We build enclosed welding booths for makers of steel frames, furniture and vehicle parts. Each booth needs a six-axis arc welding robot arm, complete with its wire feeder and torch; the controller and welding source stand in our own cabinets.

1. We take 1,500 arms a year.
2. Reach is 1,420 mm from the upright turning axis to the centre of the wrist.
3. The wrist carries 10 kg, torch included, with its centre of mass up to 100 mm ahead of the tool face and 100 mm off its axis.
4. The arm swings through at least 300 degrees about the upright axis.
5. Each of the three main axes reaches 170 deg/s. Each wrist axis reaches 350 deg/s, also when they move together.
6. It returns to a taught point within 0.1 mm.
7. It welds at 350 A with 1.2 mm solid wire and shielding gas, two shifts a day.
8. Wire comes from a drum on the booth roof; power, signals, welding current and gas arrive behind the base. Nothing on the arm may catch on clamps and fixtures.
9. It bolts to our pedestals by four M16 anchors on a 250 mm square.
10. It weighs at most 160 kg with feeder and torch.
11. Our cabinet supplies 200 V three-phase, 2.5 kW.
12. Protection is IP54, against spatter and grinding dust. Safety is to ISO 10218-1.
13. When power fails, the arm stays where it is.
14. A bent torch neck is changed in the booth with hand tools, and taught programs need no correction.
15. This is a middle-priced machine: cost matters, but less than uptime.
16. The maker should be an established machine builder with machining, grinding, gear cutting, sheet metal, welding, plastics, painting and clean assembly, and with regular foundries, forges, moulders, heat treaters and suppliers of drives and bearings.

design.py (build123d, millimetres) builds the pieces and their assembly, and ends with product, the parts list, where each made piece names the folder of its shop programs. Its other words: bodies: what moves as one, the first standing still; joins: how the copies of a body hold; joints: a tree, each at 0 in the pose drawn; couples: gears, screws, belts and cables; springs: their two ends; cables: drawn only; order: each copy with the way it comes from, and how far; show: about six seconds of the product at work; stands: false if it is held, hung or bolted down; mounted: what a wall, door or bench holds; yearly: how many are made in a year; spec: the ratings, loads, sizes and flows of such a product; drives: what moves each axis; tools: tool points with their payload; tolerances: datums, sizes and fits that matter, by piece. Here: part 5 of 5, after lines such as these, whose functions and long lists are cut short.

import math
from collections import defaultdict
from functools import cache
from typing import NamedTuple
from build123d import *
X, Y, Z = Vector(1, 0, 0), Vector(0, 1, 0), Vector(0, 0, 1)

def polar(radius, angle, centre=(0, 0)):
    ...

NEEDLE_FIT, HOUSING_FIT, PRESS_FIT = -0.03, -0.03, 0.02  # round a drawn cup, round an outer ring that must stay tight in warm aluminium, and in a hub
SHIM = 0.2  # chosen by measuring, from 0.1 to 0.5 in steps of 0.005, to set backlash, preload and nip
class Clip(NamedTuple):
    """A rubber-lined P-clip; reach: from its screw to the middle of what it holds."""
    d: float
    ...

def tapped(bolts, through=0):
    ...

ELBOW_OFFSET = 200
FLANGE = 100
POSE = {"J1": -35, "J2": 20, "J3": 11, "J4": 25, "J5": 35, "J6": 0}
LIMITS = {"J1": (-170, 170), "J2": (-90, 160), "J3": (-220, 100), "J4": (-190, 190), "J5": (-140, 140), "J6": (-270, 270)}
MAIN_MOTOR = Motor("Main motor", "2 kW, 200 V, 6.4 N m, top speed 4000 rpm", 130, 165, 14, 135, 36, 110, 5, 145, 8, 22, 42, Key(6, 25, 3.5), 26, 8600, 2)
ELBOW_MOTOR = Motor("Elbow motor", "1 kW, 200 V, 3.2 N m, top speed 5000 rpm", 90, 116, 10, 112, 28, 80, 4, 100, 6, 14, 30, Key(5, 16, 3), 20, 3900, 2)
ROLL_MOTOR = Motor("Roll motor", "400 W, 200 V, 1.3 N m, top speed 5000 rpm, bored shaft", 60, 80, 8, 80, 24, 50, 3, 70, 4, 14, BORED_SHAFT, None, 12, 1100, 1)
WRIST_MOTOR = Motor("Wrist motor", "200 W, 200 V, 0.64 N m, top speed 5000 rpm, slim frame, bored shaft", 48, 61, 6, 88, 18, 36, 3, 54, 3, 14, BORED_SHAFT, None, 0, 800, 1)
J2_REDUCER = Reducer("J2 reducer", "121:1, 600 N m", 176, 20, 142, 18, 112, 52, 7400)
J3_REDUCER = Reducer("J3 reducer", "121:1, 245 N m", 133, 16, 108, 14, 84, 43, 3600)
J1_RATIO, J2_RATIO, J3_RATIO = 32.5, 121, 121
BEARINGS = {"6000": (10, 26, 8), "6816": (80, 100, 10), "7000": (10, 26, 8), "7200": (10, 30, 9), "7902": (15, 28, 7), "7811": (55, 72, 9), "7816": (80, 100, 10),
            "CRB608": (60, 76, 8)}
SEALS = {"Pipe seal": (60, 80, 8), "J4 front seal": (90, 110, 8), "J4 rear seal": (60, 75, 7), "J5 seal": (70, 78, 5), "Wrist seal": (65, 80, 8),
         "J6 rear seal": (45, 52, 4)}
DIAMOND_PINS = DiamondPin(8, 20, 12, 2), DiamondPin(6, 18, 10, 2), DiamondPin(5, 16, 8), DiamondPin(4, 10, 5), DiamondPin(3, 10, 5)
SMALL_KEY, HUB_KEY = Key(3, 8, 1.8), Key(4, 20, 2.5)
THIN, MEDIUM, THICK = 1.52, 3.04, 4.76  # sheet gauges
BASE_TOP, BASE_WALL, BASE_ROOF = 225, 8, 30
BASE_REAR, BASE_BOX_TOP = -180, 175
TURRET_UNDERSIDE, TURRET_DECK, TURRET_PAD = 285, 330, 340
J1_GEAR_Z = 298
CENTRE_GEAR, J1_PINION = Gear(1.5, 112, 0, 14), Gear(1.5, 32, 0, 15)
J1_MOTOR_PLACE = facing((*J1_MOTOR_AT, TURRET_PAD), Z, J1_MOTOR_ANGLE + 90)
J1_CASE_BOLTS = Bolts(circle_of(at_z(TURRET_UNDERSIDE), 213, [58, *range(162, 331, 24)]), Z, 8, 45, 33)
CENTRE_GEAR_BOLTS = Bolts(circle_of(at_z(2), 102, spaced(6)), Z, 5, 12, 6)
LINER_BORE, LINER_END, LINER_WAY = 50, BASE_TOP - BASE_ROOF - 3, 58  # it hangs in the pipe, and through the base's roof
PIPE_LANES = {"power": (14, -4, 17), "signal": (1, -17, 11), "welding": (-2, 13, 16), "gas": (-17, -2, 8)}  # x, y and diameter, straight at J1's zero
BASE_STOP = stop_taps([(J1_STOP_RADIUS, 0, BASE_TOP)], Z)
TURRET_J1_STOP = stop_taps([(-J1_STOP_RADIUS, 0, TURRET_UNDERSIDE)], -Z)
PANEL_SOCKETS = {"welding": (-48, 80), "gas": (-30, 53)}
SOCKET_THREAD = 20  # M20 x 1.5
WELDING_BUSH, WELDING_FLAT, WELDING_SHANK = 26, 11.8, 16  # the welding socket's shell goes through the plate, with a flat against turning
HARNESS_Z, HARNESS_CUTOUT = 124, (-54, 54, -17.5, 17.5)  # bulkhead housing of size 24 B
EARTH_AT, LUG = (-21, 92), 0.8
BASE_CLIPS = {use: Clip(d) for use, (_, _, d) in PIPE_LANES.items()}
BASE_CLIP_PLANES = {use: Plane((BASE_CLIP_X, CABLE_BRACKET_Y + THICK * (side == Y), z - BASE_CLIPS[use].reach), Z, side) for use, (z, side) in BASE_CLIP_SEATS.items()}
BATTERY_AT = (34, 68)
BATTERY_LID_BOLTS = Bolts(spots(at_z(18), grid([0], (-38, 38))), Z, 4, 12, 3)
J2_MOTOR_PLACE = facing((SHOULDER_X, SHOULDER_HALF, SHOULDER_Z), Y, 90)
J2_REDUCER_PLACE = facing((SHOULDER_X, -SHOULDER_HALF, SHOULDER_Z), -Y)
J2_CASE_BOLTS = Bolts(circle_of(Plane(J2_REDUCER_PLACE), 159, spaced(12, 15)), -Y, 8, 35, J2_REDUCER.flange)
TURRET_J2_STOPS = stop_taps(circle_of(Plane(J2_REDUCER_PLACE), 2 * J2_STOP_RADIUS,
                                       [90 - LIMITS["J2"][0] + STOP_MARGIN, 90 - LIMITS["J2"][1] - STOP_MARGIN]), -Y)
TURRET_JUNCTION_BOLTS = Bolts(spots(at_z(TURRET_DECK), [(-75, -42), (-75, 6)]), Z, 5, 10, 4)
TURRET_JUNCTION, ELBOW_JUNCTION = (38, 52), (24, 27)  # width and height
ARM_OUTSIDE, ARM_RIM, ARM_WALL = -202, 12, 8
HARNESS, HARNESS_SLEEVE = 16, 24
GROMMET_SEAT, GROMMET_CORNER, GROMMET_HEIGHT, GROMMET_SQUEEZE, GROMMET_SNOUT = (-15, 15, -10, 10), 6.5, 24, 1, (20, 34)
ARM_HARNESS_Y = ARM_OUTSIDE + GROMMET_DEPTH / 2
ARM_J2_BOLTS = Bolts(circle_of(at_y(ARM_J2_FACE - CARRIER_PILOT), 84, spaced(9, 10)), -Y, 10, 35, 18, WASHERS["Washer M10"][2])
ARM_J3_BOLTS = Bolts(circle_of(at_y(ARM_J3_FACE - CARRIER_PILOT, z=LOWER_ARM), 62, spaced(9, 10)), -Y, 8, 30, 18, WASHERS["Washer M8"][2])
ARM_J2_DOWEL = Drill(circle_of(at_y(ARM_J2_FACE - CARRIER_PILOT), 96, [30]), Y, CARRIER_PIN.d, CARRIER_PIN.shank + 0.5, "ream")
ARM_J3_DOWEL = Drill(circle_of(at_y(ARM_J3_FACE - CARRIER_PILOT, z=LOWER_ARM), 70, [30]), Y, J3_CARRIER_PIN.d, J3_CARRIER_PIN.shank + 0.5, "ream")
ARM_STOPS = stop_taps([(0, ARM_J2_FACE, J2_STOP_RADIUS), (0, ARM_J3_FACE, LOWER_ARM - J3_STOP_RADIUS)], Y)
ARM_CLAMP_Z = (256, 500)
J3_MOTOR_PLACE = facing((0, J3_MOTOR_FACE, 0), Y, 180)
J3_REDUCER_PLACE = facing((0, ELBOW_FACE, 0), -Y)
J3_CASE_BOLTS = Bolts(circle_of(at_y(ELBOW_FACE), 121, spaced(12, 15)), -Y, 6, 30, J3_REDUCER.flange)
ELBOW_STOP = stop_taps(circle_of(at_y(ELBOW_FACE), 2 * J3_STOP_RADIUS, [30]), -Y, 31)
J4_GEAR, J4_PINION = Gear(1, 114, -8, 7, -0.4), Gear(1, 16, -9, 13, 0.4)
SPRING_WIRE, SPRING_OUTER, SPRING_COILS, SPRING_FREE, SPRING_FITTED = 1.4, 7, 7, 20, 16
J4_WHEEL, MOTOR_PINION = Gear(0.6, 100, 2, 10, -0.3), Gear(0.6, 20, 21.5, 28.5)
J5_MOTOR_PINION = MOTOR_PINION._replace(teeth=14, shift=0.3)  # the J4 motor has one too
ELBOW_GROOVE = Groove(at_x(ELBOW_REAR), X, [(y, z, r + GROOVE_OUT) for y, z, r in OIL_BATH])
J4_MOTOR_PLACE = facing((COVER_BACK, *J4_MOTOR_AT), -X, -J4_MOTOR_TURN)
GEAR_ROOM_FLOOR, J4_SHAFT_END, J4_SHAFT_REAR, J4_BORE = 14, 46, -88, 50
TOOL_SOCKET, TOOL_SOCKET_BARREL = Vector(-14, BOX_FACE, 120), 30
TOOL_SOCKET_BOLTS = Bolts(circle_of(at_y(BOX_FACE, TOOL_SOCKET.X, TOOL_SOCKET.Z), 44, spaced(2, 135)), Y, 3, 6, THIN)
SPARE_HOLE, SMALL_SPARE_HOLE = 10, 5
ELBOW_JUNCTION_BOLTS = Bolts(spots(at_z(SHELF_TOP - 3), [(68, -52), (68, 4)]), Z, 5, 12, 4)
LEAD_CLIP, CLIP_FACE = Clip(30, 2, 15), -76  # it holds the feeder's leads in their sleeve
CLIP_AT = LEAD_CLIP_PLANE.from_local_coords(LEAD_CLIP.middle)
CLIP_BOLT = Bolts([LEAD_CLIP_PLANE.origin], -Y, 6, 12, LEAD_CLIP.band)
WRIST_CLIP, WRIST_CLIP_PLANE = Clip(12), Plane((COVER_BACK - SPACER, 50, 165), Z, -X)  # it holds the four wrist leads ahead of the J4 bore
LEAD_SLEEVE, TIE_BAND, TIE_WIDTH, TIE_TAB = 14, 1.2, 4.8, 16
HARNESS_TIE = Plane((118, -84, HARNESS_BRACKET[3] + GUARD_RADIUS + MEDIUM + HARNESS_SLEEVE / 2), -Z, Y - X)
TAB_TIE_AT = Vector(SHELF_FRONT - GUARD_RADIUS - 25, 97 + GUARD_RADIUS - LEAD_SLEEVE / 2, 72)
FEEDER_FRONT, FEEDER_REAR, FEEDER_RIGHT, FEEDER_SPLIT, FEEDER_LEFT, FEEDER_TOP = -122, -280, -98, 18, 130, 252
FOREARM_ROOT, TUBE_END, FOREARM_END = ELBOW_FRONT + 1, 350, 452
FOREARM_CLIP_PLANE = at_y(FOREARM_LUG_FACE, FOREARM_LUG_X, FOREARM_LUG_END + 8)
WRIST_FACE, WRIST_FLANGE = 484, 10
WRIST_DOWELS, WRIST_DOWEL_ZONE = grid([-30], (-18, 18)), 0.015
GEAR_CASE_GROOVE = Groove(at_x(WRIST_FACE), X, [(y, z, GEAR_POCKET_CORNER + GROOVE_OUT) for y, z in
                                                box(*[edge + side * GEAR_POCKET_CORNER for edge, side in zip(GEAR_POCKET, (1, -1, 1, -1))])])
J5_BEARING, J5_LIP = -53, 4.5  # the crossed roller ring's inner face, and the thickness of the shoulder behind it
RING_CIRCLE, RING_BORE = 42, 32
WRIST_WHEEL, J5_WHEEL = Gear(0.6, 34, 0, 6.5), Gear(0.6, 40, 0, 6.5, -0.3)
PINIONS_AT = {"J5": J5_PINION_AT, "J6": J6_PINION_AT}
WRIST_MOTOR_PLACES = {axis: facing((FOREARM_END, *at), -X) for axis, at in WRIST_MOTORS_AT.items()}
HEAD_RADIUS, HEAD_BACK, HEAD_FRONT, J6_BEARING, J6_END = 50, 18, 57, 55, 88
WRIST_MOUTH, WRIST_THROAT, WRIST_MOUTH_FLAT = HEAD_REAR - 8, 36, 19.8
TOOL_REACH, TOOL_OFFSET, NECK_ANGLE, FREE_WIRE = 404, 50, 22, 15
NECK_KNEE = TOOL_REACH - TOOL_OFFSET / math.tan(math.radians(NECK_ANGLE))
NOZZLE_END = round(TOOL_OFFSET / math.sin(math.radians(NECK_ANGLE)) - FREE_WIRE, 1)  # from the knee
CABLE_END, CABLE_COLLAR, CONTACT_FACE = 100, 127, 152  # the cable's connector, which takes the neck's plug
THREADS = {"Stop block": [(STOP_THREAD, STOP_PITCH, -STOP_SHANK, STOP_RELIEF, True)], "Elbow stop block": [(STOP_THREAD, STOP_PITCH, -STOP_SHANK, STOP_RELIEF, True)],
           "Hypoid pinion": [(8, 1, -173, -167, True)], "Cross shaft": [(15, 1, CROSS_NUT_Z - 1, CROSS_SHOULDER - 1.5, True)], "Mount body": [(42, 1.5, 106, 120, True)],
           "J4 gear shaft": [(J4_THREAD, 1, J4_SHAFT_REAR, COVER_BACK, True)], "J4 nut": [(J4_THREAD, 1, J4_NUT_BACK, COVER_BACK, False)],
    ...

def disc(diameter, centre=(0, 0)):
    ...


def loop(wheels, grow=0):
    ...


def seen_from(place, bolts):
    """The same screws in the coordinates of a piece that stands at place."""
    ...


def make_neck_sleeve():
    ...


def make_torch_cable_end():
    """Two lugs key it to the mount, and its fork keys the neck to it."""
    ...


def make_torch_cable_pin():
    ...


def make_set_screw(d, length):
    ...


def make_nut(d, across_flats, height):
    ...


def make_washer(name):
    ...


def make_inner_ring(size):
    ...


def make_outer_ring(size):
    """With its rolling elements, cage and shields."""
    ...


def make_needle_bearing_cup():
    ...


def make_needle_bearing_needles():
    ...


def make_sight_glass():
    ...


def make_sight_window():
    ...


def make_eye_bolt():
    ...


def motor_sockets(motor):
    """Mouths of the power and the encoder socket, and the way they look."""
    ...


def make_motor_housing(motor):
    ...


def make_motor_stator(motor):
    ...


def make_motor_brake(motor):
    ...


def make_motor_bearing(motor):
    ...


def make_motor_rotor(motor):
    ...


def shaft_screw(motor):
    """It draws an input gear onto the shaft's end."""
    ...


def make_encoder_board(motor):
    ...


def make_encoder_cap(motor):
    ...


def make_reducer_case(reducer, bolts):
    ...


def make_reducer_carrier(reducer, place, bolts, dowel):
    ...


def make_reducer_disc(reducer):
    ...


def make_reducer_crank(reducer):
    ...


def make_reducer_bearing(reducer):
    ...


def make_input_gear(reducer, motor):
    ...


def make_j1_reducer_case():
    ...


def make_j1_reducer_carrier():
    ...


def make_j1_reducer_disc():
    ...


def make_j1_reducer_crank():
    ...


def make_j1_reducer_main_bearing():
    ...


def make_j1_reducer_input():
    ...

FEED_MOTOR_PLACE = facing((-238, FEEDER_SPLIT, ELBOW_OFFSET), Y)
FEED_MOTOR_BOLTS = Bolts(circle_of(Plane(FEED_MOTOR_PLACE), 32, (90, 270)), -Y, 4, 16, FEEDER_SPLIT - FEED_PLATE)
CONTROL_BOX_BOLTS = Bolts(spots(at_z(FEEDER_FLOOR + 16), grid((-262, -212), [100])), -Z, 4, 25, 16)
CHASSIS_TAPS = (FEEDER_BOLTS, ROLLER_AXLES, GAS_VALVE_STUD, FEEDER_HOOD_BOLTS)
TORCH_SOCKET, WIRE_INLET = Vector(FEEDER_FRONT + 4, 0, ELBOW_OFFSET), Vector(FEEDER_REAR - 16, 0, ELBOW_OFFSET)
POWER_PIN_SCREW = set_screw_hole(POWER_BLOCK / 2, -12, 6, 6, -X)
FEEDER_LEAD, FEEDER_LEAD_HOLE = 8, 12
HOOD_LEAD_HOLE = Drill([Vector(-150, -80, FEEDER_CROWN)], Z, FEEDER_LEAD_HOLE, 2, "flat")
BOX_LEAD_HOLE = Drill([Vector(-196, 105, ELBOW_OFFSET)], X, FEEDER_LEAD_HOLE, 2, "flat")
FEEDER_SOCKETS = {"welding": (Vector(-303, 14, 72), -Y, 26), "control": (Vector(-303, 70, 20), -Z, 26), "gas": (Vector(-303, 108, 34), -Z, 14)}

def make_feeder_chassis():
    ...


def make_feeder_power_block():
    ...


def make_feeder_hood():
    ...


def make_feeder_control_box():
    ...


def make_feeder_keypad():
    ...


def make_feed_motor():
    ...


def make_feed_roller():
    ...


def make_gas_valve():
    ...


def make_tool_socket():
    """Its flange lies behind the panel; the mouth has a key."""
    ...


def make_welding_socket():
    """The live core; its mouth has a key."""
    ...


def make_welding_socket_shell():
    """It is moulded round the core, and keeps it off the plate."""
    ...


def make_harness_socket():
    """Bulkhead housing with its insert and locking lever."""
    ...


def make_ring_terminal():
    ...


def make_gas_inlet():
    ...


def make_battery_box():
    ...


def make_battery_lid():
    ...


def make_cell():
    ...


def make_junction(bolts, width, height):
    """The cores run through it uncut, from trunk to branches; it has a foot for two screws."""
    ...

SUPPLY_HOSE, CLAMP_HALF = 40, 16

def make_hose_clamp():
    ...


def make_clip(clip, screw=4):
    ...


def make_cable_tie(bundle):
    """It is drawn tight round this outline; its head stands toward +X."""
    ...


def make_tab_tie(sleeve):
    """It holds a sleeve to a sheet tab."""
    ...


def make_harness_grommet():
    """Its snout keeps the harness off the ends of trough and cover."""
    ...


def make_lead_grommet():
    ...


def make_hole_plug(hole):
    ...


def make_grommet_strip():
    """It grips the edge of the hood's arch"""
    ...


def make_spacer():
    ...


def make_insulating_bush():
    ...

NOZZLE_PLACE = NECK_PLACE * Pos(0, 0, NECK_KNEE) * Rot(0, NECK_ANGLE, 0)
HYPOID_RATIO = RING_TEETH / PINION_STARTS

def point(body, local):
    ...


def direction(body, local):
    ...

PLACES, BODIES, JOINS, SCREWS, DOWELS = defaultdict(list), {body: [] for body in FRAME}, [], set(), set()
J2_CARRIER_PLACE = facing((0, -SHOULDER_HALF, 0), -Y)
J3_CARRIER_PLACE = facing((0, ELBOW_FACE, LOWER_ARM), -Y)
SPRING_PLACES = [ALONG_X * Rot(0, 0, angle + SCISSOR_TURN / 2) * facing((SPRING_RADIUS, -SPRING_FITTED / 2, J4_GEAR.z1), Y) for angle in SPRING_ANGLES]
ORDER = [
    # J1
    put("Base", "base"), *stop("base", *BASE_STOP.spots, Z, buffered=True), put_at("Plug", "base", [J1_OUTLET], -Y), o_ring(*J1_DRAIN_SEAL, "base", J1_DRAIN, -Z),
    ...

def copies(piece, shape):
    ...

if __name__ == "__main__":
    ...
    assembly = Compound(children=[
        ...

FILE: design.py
        *copies("Bearing 7811 outer ring", make_outer_ring("7811")),  # Bearing 7811 outer ring
        *copies("Bearing 7811 inner ring", make_inner_ring("7811")),  # Bearing 7811 inner ring
        *copies("Bearing 7816 outer ring", make_outer_ring("7816")),  # Bearing 7816 outer ring
        *copies("Bearing 7816 inner ring", make_inner_ring("7816")),  # Bearing 7816 inner ring
        *copies("Bearing 6816 outer ring", make_outer_ring("6816")),  # Bearing 6816 outer ring
        *copies("Bearing 6816 inner ring", make_inner_ring("6816")),  # Bearing 6816 inner ring
        *copies("Bearing CRB608 outer ring", make_outer_ring("CRB608")),  # Bearing CRB608 outer ring
        *copies("Bearing CRB608 inner ring", make_inner_ring("CRB608")),  # Bearing CRB608 inner ring
        *copies("Main motor housing", make_motor_housing(MAIN_MOTOR)),  # Main motor housing
        *copies("Main motor stator", make_motor_stator(MAIN_MOTOR)),  # Main motor stator
        *copies("Main motor brake", make_motor_brake(MAIN_MOTOR)),  # Main motor brake
        *copies("Main motor rotor", make_motor_rotor(MAIN_MOTOR)),  # Main motor rotor
        *copies("Main motor bearing", make_motor_bearing(MAIN_MOTOR)),  # Main motor bearing
        *copies("Main motor encoder board", make_encoder_board(MAIN_MOTOR)),  # Main motor encoder board
        *copies("Main motor encoder cap", make_encoder_cap(MAIN_MOTOR)),  # Main motor encoder cap
        *copies("Elbow motor housing", make_motor_housing(ELBOW_MOTOR)),  # Elbow motor housing
        *copies("Elbow motor stator", make_motor_stator(ELBOW_MOTOR)),  # Elbow motor stator
        *copies("Elbow motor brake", make_motor_brake(ELBOW_MOTOR)),  # Elbow motor brake
        *copies("Elbow motor rotor", make_motor_rotor(ELBOW_MOTOR)),  # Elbow motor rotor
        *copies("Elbow motor bearing", make_motor_bearing(ELBOW_MOTOR)),  # Elbow motor bearing
        *copies("Elbow motor encoder board", make_encoder_board(ELBOW_MOTOR)),  # Elbow motor encoder board
        *copies("Elbow motor encoder cap", make_encoder_cap(ELBOW_MOTOR)),  # Elbow motor encoder cap
        *copies("Roll motor housing", make_motor_housing(ROLL_MOTOR)),  # Roll motor housing
        *copies("Roll motor stator", make_motor_stator(ROLL_MOTOR)),  # Roll motor stator
        *copies("Roll motor brake", make_motor_brake(ROLL_MOTOR)),  # Roll motor brake
        *copies("Roll motor rotor", make_motor_rotor(ROLL_MOTOR)),  # Roll motor rotor
        *copies("Roll motor bearing", make_motor_bearing(ROLL_MOTOR)),  # Roll motor bearing
        *copies("Roll motor encoder board", make_encoder_board(ROLL_MOTOR)),  # Roll motor encoder board
        *copies("Roll motor encoder cap", make_encoder_cap(ROLL_MOTOR)),  # Roll motor encoder cap
        *copies("Wrist motor housing", make_motor_housing(WRIST_MOTOR)),  # Wrist motor housing
        *copies("Wrist motor stator", make_motor_stator(WRIST_MOTOR)),  # Wrist motor stator
        *copies("Wrist motor brake", make_motor_brake(WRIST_MOTOR)),  # Wrist motor brake
        *copies("Wrist motor rotor", make_motor_rotor(WRIST_MOTOR)),  # Wrist motor rotor
        *copies("Wrist motor bearing", make_motor_bearing(WRIST_MOTOR)),  # Wrist motor bearing
        *copies("Wrist motor encoder board", make_encoder_board(WRIST_MOTOR)),  # Wrist motor encoder board
        *copies("Wrist motor encoder cap", make_encoder_cap(WRIST_MOTOR)),  # Wrist motor encoder cap
        *copies("J1 reducer case", make_j1_reducer_case()),  # J1 reducer case
        *copies("J1 reducer carrier", make_j1_reducer_carrier()),  # J1 reducer carrier
        *copies("J1 reducer disc", make_j1_reducer_disc()),  # J1 reducer disc
        *copies("J1 reducer crank", make_j1_reducer_crank()),  # J1 reducer crank
        *copies("J1 reducer main bearing", make_j1_reducer_main_bearing()),  # J1 reducer main bearing
        *copies("J1 reducer input", make_j1_reducer_input()),  # J1 reducer input
        *copies("J2 reducer case", make_reducer_case(J2_REDUCER, seen_from(J2_REDUCER_PLACE, J2_CASE_BOLTS))),  # J2 reducer case
        *copies("J2 reducer carrier", make_reducer_carrier(J2_REDUCER, J2_CARRIER_PLACE, ARM_J2_BOLTS, ARM_J2_DOWEL)),  # J2 reducer carrier
        *copies("J2 reducer disc", make_reducer_disc(J2_REDUCER)),  # J2 reducer disc
        *copies("J2 reducer crank", make_reducer_crank(J2_REDUCER)),  # J2 reducer crank
        *copies("J2 reducer main bearing", make_reducer_bearing(J2_REDUCER)),  # J2 reducer main bearing
        *copies("J2 reducer input", make_input_gear(J2_REDUCER, MAIN_MOTOR)),  # J2 reducer input
        *copies("J3 reducer case", make_reducer_case(J3_REDUCER, seen_from(J3_REDUCER_PLACE, J3_CASE_BOLTS))),  # J3 reducer case
        *copies("J3 reducer carrier", make_reducer_carrier(J3_REDUCER, J3_CARRIER_PLACE, ARM_J3_BOLTS, ARM_J3_DOWEL)),  # J3 reducer carrier
        *copies("J3 reducer disc", make_reducer_disc(J3_REDUCER)),  # J3 reducer disc
        *copies("J3 reducer crank", make_reducer_crank(J3_REDUCER)),  # J3 reducer crank
        *copies("J3 reducer main bearing", make_reducer_bearing(J3_REDUCER)),  # J3 reducer main bearing
        *copies("J3 reducer input", make_input_gear(J3_REDUCER, ELBOW_MOTOR)),  # J3 reducer input
        *copies("Needle bearing cup", make_needle_bearing_cup()),  # Needle bearing cup
        *copies("Needle bearing needles", make_needle_bearing_needles()),  # Needle bearing needles
        *copies("Plug", make_set_screw(10, 8)),  # Plug
        *copies("Eye bolt", make_eye_bolt()),  # Eye bolt
        *copies("Sight glass", make_sight_glass()),  # Sight glass
        *copies("Sight glass window", make_sight_window()),  # Sight glass window
        *copies("Feeder chassis", make_feeder_chassis()),  # Feeder chassis
        *copies("Feeder power block", make_feeder_power_block()),  # Feeder power block
        *copies("Feeder hood", make_feeder_hood()),  # Feeder hood
        *copies("Feeder control box", make_feeder_control_box()),  # Feeder control box
        *copies("Feeder keypad", make_feeder_keypad()),  # Feeder keypad
        *copies("Feed motor", make_feed_motor()),  # Feed motor
        *copies("Feed roller", make_feed_roller()),  # Feed roller
        *copies("Gas valve", make_gas_valve()),  # Gas valve
        *copies("Bonded seal M5", make_washer("Bonded seal M5")),  # Bonded seal M5
        *copies("Bonded seal M10", make_washer("Bonded seal M10")),  # Bonded seal M10
        *copies("Toothed washer", make_washer("Toothed washer")),  # Toothed washer
        *copies("Washer M8", make_washer("Washer M8")),  # Washer M8
        *copies("Washer M10", make_washer("Washer M10")),  # Washer M10
        *copies("Socket backing", make_washer("Socket backing")),  # Socket backing
        *copies("Thrust washer", make_washer("Thrust washer")),  # Thrust washer
        *copies("Ring terminal", make_ring_terminal()),  # Ring terminal
        *copies("Harness socket", make_harness_socket()),  # Harness socket
        *copies("Tool socket", make_tool_socket()),  # Tool socket
        *copies("Welding socket", make_welding_socket()),  # Welding socket
        *copies("Welding socket shell", make_welding_socket_shell()),  # Welding socket shell
        *copies("Gas inlet", make_gas_inlet()),  # Gas inlet
        *copies("Socket nut", make_nut(SOCKET_THREAD, 24, 4)),  # Socket nut
        *copies("Battery box", make_battery_box()),  # Battery box
        *copies("Battery lid", make_battery_lid()),  # Battery lid
        *copies("Cell", make_cell()),  # Cell
        *copies("Turret junction", make_junction(TURRET_JUNCTION_BOLTS, *TURRET_JUNCTION)),  # Turret junction
        *copies("Elbow junction", make_junction(ELBOW_JUNCTION_BOLTS, *ELBOW_JUNCTION)),  # Elbow junction
        *copies("Torch cable end", make_torch_cable_end()),  # Torch cable end
        *copies("Torch cable pin", make_torch_cable_pin()),  # Torch cable pin
        *copies("Neck sleeve", make_neck_sleeve()),  # Neck sleeve
        *copies("Grommet strip", make_grommet_strip()),  # Grommet strip
        *copies("Harness grommet", make_harness_grommet()),  # Harness grommet
        *copies("Lead grommet", make_lead_grommet()),  # Lead grommet
        *copies("Hose clamp", make_hose_clamp()),  # Hose clamp
        *copies("Sleeve tie", make_cable_tie(disc(LEAD_SLEEVE))),  # Sleeve tie
        *copies("Harness tie", make_tab_tie(HARNESS_SLEEVE)),  # Harness tie
        *copies("Tab tie", make_tab_tie(LEAD_SLEEVE)),  # Tab tie
        *copies("Lead clip", make_clip(LEAD_CLIP, CLIP_BOLT.d)),  # Lead clip
        *copies("Cable clip 8", make_clip(Clip(8))),  # Cable clip 8
        *copies("Cable clip 11", make_clip(Clip(11))),  # Cable clip 11
        *copies("Cable clip 12", make_clip(Clip(12))),  # Cable clip 12
        *copies("Cable clip 16", make_clip(Clip(16))),  # Cable clip 16
        *copies("Cable clip 17", make_clip(Clip(17))),  # Cable clip 17
        *copies("Hole plug", make_hole_plug(SPARE_HOLE)),  # Hole plug
        *copies("Small hole plug", make_hole_plug(SMALL_SPARE_HOLE)),  # Small hole plug
        *copies("Spacer", make_spacer()),  # Spacer
        *copies("Insulating bush", make_insulating_bush()),  # Insulating bush
    ])


# ---------------------------------------------------------------- the product

YELLOW, RED = "#f2d60f paint", "#c8202a paint"
CAST, GEAR_STEEL, SHEET, PLATE, LIGHT = "aluminium A356", "case-hardening steel 16MnCr5", "steel DC01", "mild steel S235", "aluminium 6061-T6"
# The aluminium castings come from the foundry solution treated and aged, T6.
MADE = [
    ("cast iron", "#4a4a4c paint", ["Base"]),
    (CAST, YELLOW, ["Turret", "Lower arm", "Elbow housing", "Elbow cover", "Forearm", "Wrist housing", "Wrist cover", "Wrist head"]),
    (LIGHT, YELLOW, ["Wrist gear case"]),
    ("steel C45", YELLOW, ["J5 bearing cap"]),
    (SHEET, YELLOW, ["Arm cover", "Motor hood", "Socket box", "Forearm side cover", "Forearm inner cover"]),
    (PLATE, YELLOW, ["Cable hood", "Motor guard", "Harness bracket"]),
    (PLATE, "#4a4a4c paint", ["Connector plate"]),
    (PLATE, "blackened steel", ["Bearing retainer", "Cable bracket"]),
    (PLATE, "black paint", ["Feeder bracket"]),
    (GEAR_STEEL, "ground steel", ["Centre gear", "J1 pinion", "J4 gear shaft", "J4 scissor gear", "J4 countershaft", "J4 wheel", "Motor pinion", "Wrist wheel",
                                  "J5 motor pinion", "J5 wheel", "Cross shaft", "Mitre gear"]),
    ("alloy steel 42CrMo4", "blackened steel", ["J4 sleeve", "J4 nut", "J5 hub", "J6 ring hub", "Tool flange", "Stop block", "Elbow stop block"]),
    ("spring steel", "bright steel", ["Scissor spring"]),
    ("TPU", "black rubber", ["Stop buffer"]),
    ("steel C45", "blackened steel", ["Cable pipe", "J6 housing"]),
    ("acetal (POM)", "black plastic", ["Feeder insulator", "Pipe liner", "J4 mouth bush", "Wrist mouth bush"]),
    ("phenolic laminate", "black plastic", ["Mount body", "Plug insulator", "Neck insulator"]),
    (LIGHT, "aluminium", ["Torch adapter", "Mount nose"]),
    (LIGHT, "#8c1a18 paint", ["Mount ring"]),
    (LIGHT, "black paint", ["Mount sleeve"]),
    ("brass C360", "brass", ["Neck plug", "Neck collar", "Tip holder"]),
    ("brass C360", "nickel", ["Neck nut"]),
    ("stainless steel 304", "bright steel", ["Neck jacket"]),
    ("copper", "nickel", ["Gas nozzle"]),
    ("copper", "copper", ["Torch neck", "Contact tip"]),
]


def bought(name, finish, grams, material="steel", threads=()):
    return {"bought": name, "finish": finish, "grams": round(grams, 1), "material": material} | ({"threads": list(threads)} if threads else {})


def thread(d, pitch, z0, z1, male=True):
    return {"male": male, "d": d, "pitch": pitch, "from": [0, 0, z0], "to": [0, 0, z1]}


def threads_of(holes):
    d, pitch, depth = holes.thread
    return [{"male": False, "d": d, "pitch": pitch, "from": list(p), "to": list(p - holes.way * depth)} for p in holes.spots]


def tapped_threads(bolts):
    return threads_of(tapped(bolts))


def motor_pieces(motor):
    name = f"AC servo motor {motor.rating}, IP67 with sealed plugs and shaft seal, 90 V brake and absolute encoder"
    shares = {"housing": ("black paint", 0.31, "aluminium"), "stator": ("copper", 0.33, "copper"), "brake": ("zinc steel", 0.14, "steel"),
              "rotor": ("bright steel", 0.17, "steel"), "bearing": ("bright steel", 0.008, "steel"), "encoder board": ("green plastic", 0.005, "FR4"),
              "encoder cap": ("#d0242c plastic", 0.025, "PBT-GF30")}
    return {f"{motor.name} {part}": bought(name, finish, share * motor.grams, material, tapped_threads(shaft_screw(motor)) if part == "rotor" and motor.key else ())
            for part, (finish, share, material) in shares.items()}


def reducer_pieces(name, rating, grams, **bolts):
    shares = {"case": 0.38, "carrier": 0.34, "disc": 0.07, "crank": 0.014, "main bearing": 0.03, "input": 0.04}
    return {f"{name} {part}": bought(f"cycloidal reducer {rating}, sealed output", "blackened steel" if part in ("case", "carrier") else "bright steel", share * grams,
                                     threads=tapped_threads(bolts[part]) if part in bolts else ())
            for part, share in shares.items()}


def bearing_pieces(size):
    special = {"6816": ("thin section bearing 80 x 100 x 10, radial, 15 kN", 150),
               "7000": ("angular contact ball bearing 7000 A, 10 x 26 x 8, C 5.3 kN, C0 2.6 kN", 19),
               "7200": ("angular contact ball bearing 7200 B, 10 x 30 x 9, matched for medium preload, C 7 kN, C0 3.3 kN", 30),
               "7902": ("angular contact ball bearing 7902 A, 15 x 28 x 7, C 4.5 kN, C0 2.5 kN", 15),
               "7811": ("angular contact ball bearing 7811 A, 55 x 72 x 9, C 9.6 kN, C0 10.2 kN", 83),
               "7816": ("angular contact ball bearing 7816 A, 80 x 100 x 10, C 13.8 kN, C0 17 kN", 150),
               "CRB608": ("crossed roller bearing 60 x 76 x 8, 8.3 kN", 94)}
    return {f"Bearing {size} {side} ring": bought(special[size][0], "ground steel", special[size][1] * share, "bearing steel") if size in special
            else {"bought": f"BEARING {size}"} for side, share in (("outer", 0.65), ("inner", 0.35))}


FEEDER = "four-roll wire feeder 42 V 100 W, 500 A, with gas valve"
NEEDLE_BEARING = "drawn cup needle bearing HK1412, 14 x 20 x 12"
GLASS = "oil sight glass M16x1.5"
BATTERY_BOX = "battery box for 4 AA cells, 6 V, with contact springs and 0.5 A fuse, panel mounting"
WELDING_SOCKET = "insulated welding panel socket M20, 500 A, with a flat on its shell"
SOCKET_THREADS = [thread(SOCKET_THREAD, 1.5, 0, -12)]
PIECES = {name: {"folder": name.lower().replace(" ", "_"), "material": material, "finish": finish}
          | ({"threads": [thread(*row) for row in THREADS[name]]} if name in THREADS else {}) for material, finish, names in MADE for name in names}
for name, taps in (("Base", [BASE_STOP]), ("Turret", [TURRET_J1_STOP, TURRET_J2_STOPS]), ("Lower arm", [ARM_STOPS]), ("Elbow housing", [ELBOW_STOP])):
    PIECES[name]["threads"] = sum(map(threads_of, taps), [])
PIECES |= {f"Screw M{d}x{length}": {"bought": f"ISO4762 M{d}x{length}", "finish": "blackened steel"} for d, length in sorted(SCREWS)}
PIECES |= {f"Set screw M{size}": {"bought": f"ISO4026 M{size}"} for size in ("4x4", "6x6", "6x10")}
PIECES |= {f"Dowel {size}": {"bought": f"ISO2338 {size}"} for size in sorted(DOWELS)}
PIECES |= {pin.name: bought(f"diamond locating pin {pin.d} x {pin.length} with collar, shank {pin.d + PRESS_FIT:g} js6, hardened and ground", "ground steel",
                            pin.d ** 2 * pin.length / 190) for pin in DIAMOND_PINS}
PIECES |= {f"Washer M{d}": {"bought": f"ISO7089 M{d}", "finish": "blackened steel"} for d in (8, 10)}  # 300 HV
PIECES |= {"Nut M6": {"bought": "ISO4032 M6"}, "Nut M8": {"bought": "ISO4035 M8x1"}}
PIECES |= {name: {"bought": name.replace("O-ring", "ORING")} for name in PLACES if name.startswith("O-ring")}
PIECES |= {name: bought(f"O-ring {math.floor(loop(groove.wheels).wire().length / math.pi - groove.cord)} x {groove.cord}, nbr, laid in a shaped groove", "black rubber",
                        loop(groove.wheels).wire().length / 320, "rubber NBR")
           for name, groove in (("Elbow cover O-ring", ELBOW_GROOVE), ("Gear case O-ring", GEAR_CASE_GROOVE))}
PIECES |= {f"Shim {d}x{outside}": bought(f"shim ring {d} x {outside} x {SHIM}, steel", "bright steel", (outside ** 2 - d ** 2) * SHIM / 162)
           for d, outside in ((15, 21), (19, 26), (24, 30), (RING_BORE, 38), (52, 65), (60, 65), (71, 76))}
PIECES |= {name: bought(f"cable tie 150 x {TIE_WIDTH}, nylon", "white plastic", 0.8, "PA6") | {"flexible": True} for name in ("Sleeve tie", "Harness tie", "Tab tie")}
PIECES |= {f"Cable clip {clip.d}": bought(f"rubber-lined P-clip DIN3016 {clip.d} x {clip.width}, steel", "zinc steel", 0.4 * clip.d) for clip in (*BASE_CLIPS.values(), WRIST_CLIP)}
PIECES |= {f"Key {k.width}x{k.length}": bought(f"parallel key DIN6885 A {k.width} x {k.width} x {k.length}, steel C45", "bright steel", k.width ** 2 * k.length / 135)
           for k in (SMALL_KEY, HUB_KEY, MAIN_MOTOR.key, ELBOW_MOTOR.key)}
PIECES |= {name: bought(f"rotary shaft seal {d} x {outside} x {width}, type A, nbr", "black rubber", (outside ** 2 - d ** 2) * width / 580, "rubber NBR")
           for name, (d, outside, width) in SEALS.items()}
for size in BEARINGS:
    PIECES |= bearing_pieces(size)
for motor in (MAIN_MOTOR, ELBOW_MOTOR, ROLL_MOTOR, WRIST_MOTOR):
    PIECES |= motor_pieces(motor)
PIECES |= reducer_pieces("J1 reducer", "32.5:1, 490 N m, hollow", 13600, case=J1_CASE_BOLTS, input=seen_from(Pos(0, 0, -J1_GEAR_Z), CENTRE_GEAR_BOLTS))
PIECES |= reducer_pieces(J2_REDUCER.name, J2_REDUCER.rating, J2_REDUCER.grams, carrier=seen_from(J2_CARRIER_PLACE, ARM_J2_BOLTS))
PIECES |= reducer_pieces(J3_REDUCER.name, J3_REDUCER.rating, J3_REDUCER.grams, carrier=seen_from(J3_CARRIER_PLACE, ARM_J3_BOLTS))
PIECES |= {
    "Hypoid pinion": bought("pinion shaft of a lapped high-ratio hypoid gear set 25:1, offset 20, 60 HRC", "ground steel", 165, GEAR_STEEL, [thread(*THREADS["Hypoid pinion"][0])]),
    "Hypoid ring": bought("ring gear 80 of a lapped high-ratio hypoid gear set 25:1, offset 20, 60 HRC", "ground steel", 205, GEAR_STEEL),
    "Nozzle holder": bought("nozzle insulator for a 350 A torch, glass-bonded mica for 500 C, with brass thread inserts", "black plastic", 50, "mica glass",
                            [thread(*row) for row in THREADS["Nozzle holder"]]),
    "Needle bearing cup": bought(NEEDLE_BEARING, "bright steel", 5.8, "case-hardened sheet steel"),
    "Needle bearing needles": bought(NEEDLE_BEARING, "bright steel", 4.7, "bearing steel 100Cr6 needles in a steel cage"),
    "Thrust washer": bought("thrust washer 10 x 20 x 1.5, steel-backed bronze and PTFE", "bronze", 2.7, "bronze"),
    "Shaft nut": bought("slotted shaft nut KM2 DIN981, M15x1", "blackened steel", 10, threads=[thread(15, 1, 0, 5, False)]),
    "Plug": bought("taper screw plug DIN906 M10x1, steel, hexagon socket 5", "blackened steel", 3.9, threads=[thread(10, 1, 0, -8)]),
    "Eye bolt": bought("eye bolt DIN580 M10, 230 kg, steel C15E, zinc-plated", "zinc steel", 93, threads=[thread(10, 1.5, -17, 0)]),
    "Sight glass": bought(GLASS, "blackened steel", 18, threads=[thread(16, 1.5, 0, -7)]),
    "Sight glass window": bought(GLASS, "#d8c9a8 plastic", 1, "glass"),
    "Feeder chassis": bought(FEEDER, "black plastic", 1900, "PA6-GF30", sum(map(tapped_threads, CHASSIS_TAPS), [])),
    "Feeder power block": bought(FEEDER, "brass", 75, "brass", threads_of(POWER_PIN_SCREW)),
    "Feeder hood": bought(FEEDER, RED, 600, "aluminium"),
    "Feeder control box": bought(FEEDER, RED, 1100, "aluminium", tapped_threads(CONTROL_BOX_BOLTS)),
    "Feeder keypad": bought(FEEDER, "#55585e plastic", 30, "PC"),
    "Feed motor": bought(FEEDER, "black paint", 1600, threads=tapped_threads(seen_from(FEED_MOTOR_PLACE, FEED_MOTOR_BOLTS))),
    "Feed roller": bought(FEEDER, "bright steel", 120, threads=[thread(8, 1.25, 0, -8)]),
    "Gas valve": bought(FEEDER, "brass", 150, "brass", [thread(8, 1.25, 0, -8)]),
    "Bonded seal M5": bought("bonded seal M5, 5.7 x 9 x 1, nitrile, 400 bar", "zinc steel", 0.3),
    "Bonded seal M10": bought("bonded seal M10, 10.7 x 16 x 1.5, nitrile, 400 bar", "zinc steel", 1.1),
    "Toothed washer": bought("toothed lock washer DIN6797 A 6.4", "zinc steel", 0.3),
    "Ring terminal": bought("crimp ring terminal M6, 2.5 mm2", "zinc steel", 1.5, "copper"),
    "Harness socket": bought("keyed modular bulkhead socket, size 24 B, IP65, potted modules, 6 poles 690 V 40 A, 20 poles 500 V 16 A, 68 poles 160 V 5 A and earth", "#77797c paint", 420, "aluminium"),
    "Tool socket": bought("keyed flange socket, 24 poles, 24 V 2 A", "black plastic", 50, "PBT-GF30", tapped_threads(TOOL_SOCKET_BOLTS)),
    "Welding socket": bought(WELDING_SOCKET, "brass", 115, "brass", [thread(SOCKET_THREAD, 1.5, -THICK, -WELDING_SHANK)]),
    "Welding socket shell": bought(WELDING_SOCKET, "black plastic", 15, "PA6-GF30"),
    "Socket backing": bought("insulating backing washer of a welding panel socket, 20.2 x 34 x 4", "black plastic", 3, "PA6-GF30"),
    "Gas inlet": bought("bulkhead hose fitting M20, bore 6", "brass", 60, "brass", SOCKET_THREADS),
    "Socket nut": bought("lock nut M20x1.5, brass", "nickel", 6, "brass", [thread(SOCKET_THREAD, 1.5, 0, 4, False)]),
    "Battery box": bought(BATTERY_BOX, "black plastic", 35, "ABS", tapped_threads(BATTERY_LID_BOLTS)),
    "Battery lid": bought(BATTERY_BOX, "black plastic", 12, "ABS"),
    "Cell": {"bought": "CELL AA"},
    "Turret junction": bought("moulded breakout of the robot harness, potted, IP67, 250 V 25 A", "black plastic", 260, "PA6"),
    "Elbow junction": bought("moulded breakout of the arm harness, potted, IP67, 250 V 16 A", "#77797c plastic", 120, "PA6"),
    "Torch cable end": bought("front connector of a through-arm torch cable, 70 mm2, 350 A, with gas way and wire liner", "brass", 190, "brass"),
    "Torch cable pin": bought("rear power pin of a through-arm torch cable, 70 mm2, 350 A, with gas way and sleeved barrel", "brass", 110, "brass"),
    "Neck sleeve": bought("braided silica insulating sleeve, bore 18, wall 0.5, 1000 C", "#e8e4d8 fabric", 4, "silica fabric") | {"flexible": True},
    "Harness grommet": bought("slit strain relief grommet 30 x 24 with bend sleeve, for a 16 cable, IP65, epdm", "black rubber", 16, "rubber EPDM"),
    "Lead grommet": bought("rubber grommet for a 12 hole, bore 8, sheet 2", "black rubber", 0.8, "rubber EPDM"),
    "Grommet strip": bought("clip-on grommet strip for 3 mm sheet, epdm", "black rubber", 4, "rubber EPDM"),
    "Hose clamp": bought("conduit saddle clamp 40", "black plastic", 40, "PA6"),
    "Lead clip": bought("rubber-lined P-clip DIN3016 30 x 15, steel", "zinc steel", 18),
    "Hole plug": bought(f"push-in blanking plug for a {SPARE_HOLE} hole, epdm", "black rubber", 0.7, "rubber EPDM"),
    "Small hole plug": bought(f"push-in blanking plug for a {SMALL_SPARE_HOLE} hole, epdm", "black rubber", 0.2, "rubber EPDM"),
    "Spacer": bought("spacer sleeve 4.3 x 8 x 25", "zinc steel", 7),
    "Insulating bush": bought("insulating shoulder bush M6", "black plastic", 1, "PA6-GF30"),
}

# name, on, moves, a point and the axis in the moving body's frame
AXES = [("J1", "base", "turret", (0, 0, BASE_TOP + 30), Z), ("J2", "turret", "lower arm", (0, -50, 0), Y), ("J3", "lower arm", "elbow", (0, -80, 0), Y),
        ("J4", "elbow", "forearm", (0, 0, 0), X), ("J5", "forearm", "head", (0, J5_BEARING, 0), Y), ("J6", "head", "flange", (0, 0, J6_BEARING), Z)]
SHAFTS = {"J1 input": ("turret", J1_GEAR_Z), "J1 rotor": ("turret", 0), "J2 rotor": ("turret", 0), "J3 rotor": ("elbow", 0), "J4 countershaft": ("elbow", 0),
          "J4 rotor": ("elbow", 0), "J5 pinion": ("forearm", -100), "J5 rotor": ("forearm", 0), "J6 cross shaft": ("head", 45), "J6 pinion": ("forearm", -100),
          "J6 rotor": ("forearm", 0)}


def couple(follows, drive, ratio, follower, driver, **more):
    return {"follows": follows, "drive": drive, "ratio": ratio, "between": [follower, driver], **more}

def drive(joint, motor, number, rated, peak, speed, **more):
    return {"joint": joint, "by": [f"{motor.name} stator-{number}", f"{motor.name} rotor-{number}"], "rated": rated, "peak": peak, "speed": speed, "brake": True, **more}


def cable(d, *way, finish="black rubber"):
    """way: body, point and heading in that body's frame."""
    return {"d": d, "finish": finish, "through": [[body, point(body, at), direction(body, heading)] for body, at, heading in way]}


def along(body, *stations):
    return [(body, at, heading) for at, heading in stations]


def plugged_in(body, motor, place, socket):
    mouths, way = motor_sockets(motor)
    plane = Plane(place)
    return body, plane.from_local_coords(mouths[socket]), plane.origin - plane.from_local_coords(way)


def up_the_pipe(use, socket, top):
    """From a socket through its clip, round the base in a slack loop, and up the pipe. The twist of J1 spreads from the clip to the turret."""
    x, y, _ = PIPE_LANES[use]
    clip, half = BASE_CLIP_PLANES[use].from_local_coords(BASE_CLIPS[use].middle), X * BASE_CLIPS[use].width / 2
    return [*along("base", ((BASE_REAR + 8, *socket), X), (clip - half, X), (clip + half, X), *BASE_LOOPS[use], ((x, y, LINER_END - 12), Z)), ("turret", (x, y, top), Z)]


def trunk(use, rise, *junction):
    x, y, d = PIPE_LANES[use]
    _, *socket = BASE_CLIP_PLANES[use].from_local_coords(BASE_CLIPS[use].middle)
    start, end = (Vector(*at, TURRET_DECK + TURRET_JUNCTION[1] + rise) for at in ((x, y), junction))
    return cable(d, *up_the_pipe(use, socket, start.Z), *along("turret", ((start + end + Z * (end - start).length) / 2, end - start), (end, -Z), (end - Z * rise, -Z)))


def beside(way, radius, angle, across=X + Y):
    """A lane within a sleeve, so far off its middle."""
    return [(body, Plane(at, across.cross(Vector(heading)), heading).from_local_coords(polar(radius, angle)), heading) for body, at, heading in way]


def over_shelf(lane, layer):
    """From the elbow junction across the front of the shelf."""
    return along("elbow", ((60 + 7 * lane, -2, 105 + 5.5 * layer), Y), ((54 + 7 * lane, 52, 102 + 6 * layer), (-0.2, 1, 0)))


def through_box(lane, layer):
    return [*over_shelf(lane, layer), ("elbow", (25, 87 + 6 * lane, 102 + 6 * layer), -X)]


def wrist_lead(axis, socket):
    """Up behind the two covers, beside the torch cable through the J4 bore, and round a slack loop to the forearm's clip."""
    layer = 1 + (axis == "J6")
    y, z, entry = 87 + 6 * socket, 185 + 6 * layer, polar(19, -110 + 20 * socket + 40 * (2 - layer), (0, ELBOW_OFFSET))
    clip = WRIST_CLIP_PLANE.from_local_coords(WRIST_CLIP.middle) + Vector(7.5 - 5 * layer, 0, 5 * socket - 2.5)
    return cable(5, *through_box(socket, layer),
                 *along("elbow", ((6 * layer - 5, y, 136), Z), ((6 * layer - 5, y, 173), Z), ((-20, y, z), -X), ((-44, y + 4, z - 3), (-1, 0.2, -0.4)), ((-66, y + 6, z - 21), (-1, 0, -0.4)),
                        (clip + Y * WRIST_CLIP.width / 2, -Y), (clip - Y * WRIST_CLIP.width / 2, -Y), ((clip.X, entry[0] + 19, entry[1] - 7 + 6 * socket), (0, -1, 0.1)),
                        ((J4_SHAFT_REAR + 3, *entry), X)),
                 ("forearm", (170, *polar(21, 200 + 20 * socket - 40 * (layer - 1))), (1, -0.1, 0)), *beside(FOREARM_LOOP, 3.5, 135 + 90 * socket - 180 * layer, Y),
                 plugged_in("forearm", WRIST_MOTOR, WRIST_MOTOR_PLACES[axis], socket))


def feeder_lead(use, d, lane, loop_lane, level, start, *loop_way, **finish):
    """In one length through sleeve and jackets, and flat along the feeder's side to its terminal block."""
    mouth, way, _ = FEEDER_SOCKETS[use]
    side = FEEDER_RIGHT - d / 2 - 1
    return cable(d, *start, *beside(SHOULDER_LOOP[bool(start):] + ARM_RUN[:-2], *lane), *beside(SUPPLY_LOOP, *loop_lane),
                 *along("elbow", ((-56, side, level), -X), ((-215, side - 5, level - 46), (-1, 0, -0.4)), *loop_way, (mouth, -way)), **finish)


POWER, ENCODER = 0, 1
# The four cables through J1 are rated for a twist of 360 degrees a metre; with these loops the trunks have 205 and 235 at its limits
BASE_LOOPS = {"power": [((-62, -67, 83), (0.3, -0.9, -1)), ((37, -94, 21), (1, 0.4, 0)), ((82, -36, 60), (-0.1, 1, 1))],
              "signal": [((-71, -80, 104), (0.4, -1, -1)), ((26, -91, 45), (1, 0.6, 0.1)), ((56, -47, 75), (0, 0.9, 1))],
              "welding": [((-9, -72, 24), (1, 0.2, -0.2)), ((43, -39, 32), (0.8, 1, 0.7)), ((51, 3, 77), (-0.4, 0.6, 1))],
              "gas": [((-84, -43, 41), (0.9, -0.4, -1)), ((-8, -48, 20), (1, 0.4, 0.2)), ((31, -12, 68), (0, 0.5, 1))]}
HOSE_Y = ARM_OUTSIDE - THIN - SUPPLY_HOSE / 2 - 2.5
SHOULDER_LOOP = [*along("turret", ((-66, -36, 360), -Y), ((-62, -110, 356), (0.15, -1, -0.1)), ((10, -196, 296), (1, -0.5, -0.45)), ((122, -222, 338), (0.5, -0.1, 1))),
                 ("lower arm", (-14, HOSE_Y, 0), (-0.1, 0, 1))]
ARM_RUN = along("lower arm", ((0, HOSE_Y, ARM_CLAMP_Z[0] - CLAMP_HALF), Z), ((0, HOSE_Y, ARM_CLAMP_Z[0] + CLAMP_HALF), Z), ((0, HOSE_Y - 12, 378), Z),
                ((0, HOSE_Y, ARM_CLAMP_Z[1] - CLAMP_HALF), Z), ((0, HOSE_Y, ARM_CLAMP_Z[1]), Z))
# The lower arm sweeps all round J3 but for the sector from 10 to 50 degrees above the forearm's line. Both loops cross its plane there.
SUPPLY_LOOP = [ARM_RUN[-1], ("lower arm", (0, HOSE_Y, ARM_CLAMP_Z[1] + CLAMP_HALF), Z),
               *along("elbow", ((66, -274, 30), (1, -0.15, 0.7)), ((186, -258, 92), (1, 0.3, 0.5)), ((244, -182, 128), (0, 1, 0.1)), ((176, -111, 128), (-1, 0.05, 0)),
                      (CLIP_AT + X * LEAD_CLIP.width / 2, -X), (CLIP_AT - X * LEAD_CLIP.width / 2, -X))]
HARNESS_LOOP = [*along("lower arm", ((0, ARM_HARNESS_Y, ARM_CLAMP_Z[1] + GROMMET_SNOUT[1]), Z), ((-10, -256, 640), (0, -1, 0.75))),
                *along("elbow", ((76, -372, 112), (1, -0.1, 0.35)), ((168, -290, 130), (0.15, 1, -0.25)), ((179, -172, 102), (-0.2, 1, -0.05)),
                       *[(HARNESS_TIE.offset(end).origin, HARNESS_TIE.z_dir) for end in (-10, 20)])]
# The sag inside the forearm and the bow over the wrist are the slack for J5's whole range, at a bend of three diameters that starts inside the head's bore.
WRIST_BEND = [("forearm", (TUBE_END - 40, 10, -28), (1, 0, 0.1)), ("forearm", (500, 8, 100), X), ("head", (WRIST_MOUTH + 2.5, 0, 0), X)]
# The wrist leads have the same rating as the trunks, and lie untwisted at J4's zero; the twist of J4 spreads from clip to clip
FOREARM_CLIP_AT = FOREARM_CLIP_PLANE.from_local_coords(WRIST_CLIP.middle)
FOREARM_LOOP = along("forearm", ((258, -36, -38), (1, -0.15, 0)), ((300, -48, 10), (0, -0.2, 1)), ((267, -63, 45), (-1, -0.35, 0)),
                     *[(FOREARM_CLIP_AT + Z * side * WRIST_CLIP.width / 2, -Z) for side in (1, -1)], ((266, -76, -18), (1, 0, 0.1)))
WRIST_SLEEVE = along("elbow", ((4, 90, 136), Z), ((4, 90, 173), Z), ((-20, 90, 194), -X))
J3_SLEEVE = along("elbow", ((65, 70, 106), (-0.15, 1, 0)), (TAB_TIE_AT + Z * 14, -Z), (TAB_TIE_AT, -Z), ((38, TAB_TIE_AT.Y, 53), -X))
WIRE_WAY = Plane(NOZZLE_PLACE)
CABLES = [
    trunk("power", 8, -85, -10), trunk("signal", 24, -66, -29),  # power and brakes; encoders and signals
    cable(30, *along("base", *[((BASE_REAR + x, *PANEL_SOCKETS["welding"]), X) for x in (4, 22)])),  # glue-lined shrink sleeve over the welding terminal
    cable(4, *along("base", ((BASE_REAR - 4, *BATTERY_AT), X), ((BASE_REAR + 36, 30, 98), Z), ((BASE_REAR + 8, 26, HARNESS_Z), -X))),  # battery
    cable(3.5, *along("base", ((BASE_REAR + 3.3, EARTH_AT[0] + 20, EARTH_AT[1]), Y), ((BASE_REAR + 18, 14, 93), X), ((BASE_REAR + 30, 16, 106), Z),
                      ((BASE_REAR + 8, 16, HARNESS_Z - 4), -X)), finish="#7fb228 plastic"),  # earth
    cable(10, *along("turret", ((-78, 0, 368), Y), ((-120, 42, 368), -X), ((-168, 50, 404), Z)), plugged_in("turret", MAIN_MOTOR, J1_MOTOR_PLACE, POWER)),
    cable(7, *along("turret", ((-84, 0, 377), Y), ((-116, 34, 384), (-1, 0.2, 0.5)), ((-150, 42, 452), (0, 0.3, 1))), plugged_in("turret", MAIN_MOTOR, J1_MOTOR_PLACE, ENCODER)),
    cable(10, *along("turret", ((-58, 0, 366), (0.8, 1, 0)), ((-5, 30, 368), (1, 0.35, 0)), ((30, 56, 372), (0.6, 1, 0)), ((72, 108, 352), (0.8, 0.7, -0.7)),
                     ((116, 128, 322), (1, 0.2, 0))), plugged_in("turret", MAIN_MOTOR, J2_MOTOR_PLACE, POWER)),
    cable(7, *along("turret", ((-58, 0, 376), (0.8, 1, 0)), ((-5, 30, 378), (1, 0.35, 0)), ((30, 56, 382), (0.6, 1, 0)), ((116, 172, 342), (1, 0.6, 0))),
          plugged_in("turret", MAIN_MOTOR, J2_MOTOR_PLACE, ENCODER)),
    # The sleeve, the harness that leaves it for the arm's trough, its sleeve at the elbow, and the jackets over the feeder's three leads; all sleeves wrap round
    cable(SUPPLY_HOSE, *SHOULDER_LOOP, ("lower arm", (0, HOSE_Y, ARM_CLAMP_Z[0] - CLAMP_HALF), Z), finish="#85878b fabric"),
    cable(HARNESS, *beside(SHOULDER_LOOP, 9, 135), *along("lower arm", ((0, HOSE_Y + 10, 130), Z), ((0, ARM_HARNESS_Y, ARM_CLAMP_Z[0] - GROMMET_SNOUT[1]), Z)),
          *HARNESS_LOOP, ("elbow", (76, -42, 104), (-1, 1, 0.1)), finish="#85878b fabric"),
    cable(HARNESS_SLEEVE, *HARNESS_LOOP, finish="#85878b fabric"), cable(SUPPLY_HOSE, *ARM_RUN), cable(LEAD_CLIP.d, *SUPPLY_LOOP),
    feeder_lead("welding", 16, (9, -45), (6.5, -45), 150,
                [*up_the_pipe("welding", PANEL_SOCKETS["welding"], 350), *along("turret", ((-38, -20, 398), (-0.65, -0.75, 0)), ((-62, -62, 376), (-0.25, -0.8, -0.65)))],
                ((-296, -50, 74), (-0.4, 1, -0.15))),  # 70 mm2
    feeder_lead("control", 12, (12, -135), (8.5, 175), 134, [], ((-292, -30, 25), (-0.3, 1, -0.8)), ((-303, 32, -20), Y)),
    feeder_lead("gas", 8, (13, 45), (10.5, 50), 168,
                [*up_the_pipe("gas", PANEL_SOCKETS["gas"], 346), *along("turret", ((-34, -21, 372), (-0.6, -0.8, 0)), ((-51, -52, 364), (-0.35, -1, -0.2)))],
                ((-305, -75, 76), (-0.6, 1, -0.5)), ((-326, 10, 10), (-0.2, 1, -1)), ((-330, 100, -104), (0.5, 1, 0)), ((-300, 122, -60), (0.1, -0.1, 1)),
                finish="#c8ccd2 plastic"),
    # Elbow
    cable(7, *over_shelf(2, 0), *beside(J3_SLEEVE, 2.7, 180), *along("elbow", ((-10, 90, 52), -X), ((-72, 82, 52), -X), ((-98, 75, 26), -Z)),
          plugged_in("elbow", ELBOW_MOTOR, J3_MOTOR_PLACE, POWER)),
    cable(5, *over_shelf(2, 1), *beside(J3_SLEEVE, 3.7, 0), *along("elbow", ((-10, 98, 52), -X), ((-66, 104, 52), -X), ((-92, 110, 26), -Z)),
          plugged_in("elbow", ELBOW_MOTOR, J3_MOTOR_PLACE, ENCODER)),
    cable(5, *through_box(0, 0), ("elbow", (-90, 90, 108), (-1, 0, 0.2)), plugged_in("elbow", ROLL_MOTOR, J4_MOTOR_PLACE, POWER)),
    cable(5, *through_box(1, 0), ("elbow", (-70, 95, 106), (-1, 0, 0.2)), ("elbow", (-140, 92, 138), (-1, 0, 0.5)), plugged_in("elbow", ROLL_MOTOR, J4_MOTOR_PLACE, ENCODER)),
    cable(7, *over_shelf(2, 2), *along("elbow", ((20, 99.3, 118), -X), (TOOL_SOCKET + (10, -7.7, 0), -X))),
    *[wrist_lead(axis, socket) for axis in PINIONS_AT for socket in (POWER, ENCODER)],
    cable(LEAD_SLEEVE, *WRIST_SLEEVE), cable(LEAD_SLEEVE, *J3_SLEEVE),  # between socket box and hood, and behind the guard's tab
    cable(FEEDER_LEAD, *along("elbow", (BOX_LEAD_HOLE.spots[0] - X * 13, X), (BOX_LEAD_HOLE.spots[0] + X * 2, X), ((-172, 108, 226), Z), ((-170, 68, 264), -Y),
                              ((-150, -54, 246), -Y), (HOOD_LEAD_HOLE.spots[0] - Z * 4, Z), (HOOD_LEAD_HOLE.spots[0] + Z * 2, Z),
                              ((-85, -110, 345), (1, -0.15, 0.6)), ((15, -112, 360), (1, 0, -0.5)), ((34, -106, 290), (-0.4, 0.2, -1)), ((18, -88, 200), (0.1, 0.2, -1)),
                              ((35, -70, 140), (0.35, 0.4, -1)), ((56, -42, 106), (0.8, 0.9, -0.5)))),  # from the feed motor's speed sensor to the elbow junction
    # Wire conduit, torch cable, its corrugated jacket over the wrist, the liner that guides the wire to the tip, and the wire
    cable(13, *along("elbow", (WIRE_INLET, -X), ((-470, -18, 258), (-0.6, 0, 0.8)), ((-460, -20, 425), (0.55, 0, 1)))),
    cable(24, ("elbow", TORCH_SOCKET + X * (CABLE_COLLAR - CABLE_END), X), ("forearm", (80, 0, 0), X), *WRIST_BEND, ("flange", Z * (FLANGE + CABLE_END), Z)),
    cable(40, *WRIST_BEND),
    cable(4.5, *[("flange", Z * (FLANGE + z), Z) for z in (CABLE_END, NECK_KNEE - 12)],
          *[("flange", WIRE_WAY.from_local_coords((0, 0, z)), WIRE_WAY.z_dir) for z in (12, 86)], finish="bright steel"),
    cable(1.2, *[("flange", WIRE_WAY.from_local_coords((0, 0, NOZZLE_END + z)), WIRE_WAY.z_dir) for z in (-4, FREE_WIRE)], finish="copper"),
]

product = {
    "name": "Six-axis arc welding robot",
    "yearly": 1500,
    "pieces": PIECES,
    "bodies": BODIES,
    "joins": JOINS,
    "tolerances": {piece: {"general": "ISO 2768-mK", "features": [{"at": [x, *at], "size": "H7", "position": WRIST_DOWEL_ZONE} for at in WRIST_DOWELS]}
                   for piece, x in (("Forearm", FOREARM_END - 4), ("Wrist gear case", FOREARM_END + 4), ("Wrist housing", WRIST_FACE + 4))},
    # J3's range is taken against the lower arm; the controller also limits it against the floor, by J2's angle
    "joints": [{"name": name, "type": "hinge", "on": on, "moves": moves, "at": point(moves, at), "axis": direction(moves, way),
                "range": [end - POSE[name] for end in LIMITS[name]]} for name, on, moves, at, way in AXES]
    + [{"name": name, "type": "hinge", "on": on, "moves": name, "at": point(name, Z * z), "axis": direction(name, Z)} for name, (on, z) in SHAFTS.items()],
    "couples": [
        couple("J1 input", "J1", -J1_RATIO, "J1 reducer input-1", "J1 reducer crank-1", unit=True),
        couple("J1 rotor", "J1 input", -CENTRE_GEAR.teeth / J1_PINION.teeth, "J1 pinion-1", "Centre gear-1"),
        couple("J2 rotor", "J2", J2_RATIO, "J2 reducer input-1", "J2 reducer crank-1", unit=True),
        couple("J3 rotor", "J3", -J3_RATIO, "J3 reducer input-1", "J3 reducer crank-1", unit=True),
        couple("J4 countershaft", "J4", -J4_GEAR.teeth / J4_PINION.teeth, "J4 countershaft-1", "J4 gear shaft-1"),
        couple("J4 rotor", "J4 countershaft", J4_WHEEL.teeth / J5_MOTOR_PINION.teeth, "J5 motor pinion-1", "J4 wheel-1"),
        couple("J5 pinion", "J5", HYPOID_RATIO, "Hypoid pinion-1", "Hypoid ring-1"),
        couple("J5 rotor", "J5 pinion", J5_WHEEL.teeth / J5_MOTOR_PINION.teeth, "J5 motor pinion-2", "J5 wheel-1"),
        couple("J6 cross shaft", "J6", -1, "Cross shaft-1", "Mitre gear-1"),
        couple("J6 pinion", "J6 cross shaft", HYPOID_RATIO, "Hypoid pinion-2", "Hypoid ring-2"),
        couple("J6 rotor", "J6 pinion", WRIST_WHEEL.teeth / MOTOR_PINION.teeth, "Motor pinion-1", "Wrist wheel-1"),
    ],
    # Each speed is that axis's alone: where J5 and J6 turn the J6 pinion the same way, the controller holds their sum to 700.
    "drives": [drive("J1", MAIN_MOTOR, 1, 490, 1225, 210), drive("J2", MAIN_MOTOR, 2, 600, 1500, 190), drive("J3", ELBOW_MOTOR, 1, 245, 612, 210),
               drive("J4", ROLL_MOTOR, 1, 55, 110, 400), drive("J5", WRIST_MOTOR, 1, 32, 64, 400), drive("J6", WRIST_MOTOR, 2, 20, 40, 700, **{"with": "J5"})],
    "springs": [{"copy": f"Scissor spring-{k}", "from": ["forearm", point("forearm", place.position)],
                 "to": ["forearm", point("forearm", (place * Pos(0, 0, SPRING_FITTED)).position)]} for k, place in enumerate(SPRING_PLACES, 1)],
    "tools": [{"on": "Tool flange-1", "at": point("flange", Z * FLANGE), "payload_kg": 10}],
    # All rails come from the cabinets, which are left out, to the sockets behind the base. Their breaker, fuses and overload trips are there.
    # Harness socket: 200 V three-phase from the six-axis amplifier (rated and peak: 11 and 25 A for J1 and J2, 6 and 16 A for J3, 3 and 8 A for J4,
    #   1.6 and 4 A for J5 and J6; J1 and J2 have the 40 A poles), and 90 V DC 2 A from its brake output. Power trunk, turret junction, one lead to each of J1 and J2
    #   (motor, brake and earth); harness, elbow junction, one lead to each of J3 to J6. Earth also goes to the stud on the connector plate.
    #   5 V 2 A and a serial line for each encoder, and 24 V 2 A for the tool socket, by the signal trunk and the same junctions;
    #   42 V 5 A for the feed motor and gas valve, by the control lead from the turret junction. The battery box holds the encoders' counts with 6 V.
    #   The feed motor's speed sensor answers, opto-isolated, by its own lead to the elbow junction. The robot's earth does not reach the feeder.
    # Welding socket: to 40 V and 350 A from the power source, by the welding lead, feeder, torch cable and its end, neck plug, neck and tip holder
    #   to the contact tip; the work is the return. Gas goes the same way, by its hose and the feeder's valve.
    # The stop buttons and the booth's gate switch open the amplifier's two contactors, and the brakes fall in.
    "cables": CABLES,
    "order": ORDER,
    "show": [{"move": {"J1": 35, "J2": -25, "J3": -10, "J4": 0, "J5": -35, "J6": 0}, "seconds": 1.2},
             {"move": {"J1": 22, "J2": 8, "J3": -9, "J4": 30, "J5": 5, "J6": -140}, "seconds": 1.3},
             {"move": {"J1": 0, "J2": 0, "J3": 0, "J4": 0, "J5": 0, "J6": 0}, "seconds": 1.4, "steady": True},
             {"move": {"J1": -22, "J2": 8, "J3": -9, "J4": -30, "J5": 5, "J6": 140}, "seconds": 1.4, "steady": True},
             {"move": {"J1": 0, "J2": -25, "J3": -10, "J4": 0, "J5": -35, "J6": 0}, "seconds": 1.2}],
    "stands": False,
    "mounted": ["Base-1"],
    "spec": {"grams": 139000,
             "volts": 200, "watts": 2500, "ip": 54,
             "flows": [{"of": "argon", "bar": 0.5, "in": point("flange", Z * (FLANGE + CABLE_END + 4)),
                        "out": point("flange", WIRE_WAY.from_local_coords((6, 0, NOZZLE_END - 4))), "bore": 2.5}]},
}
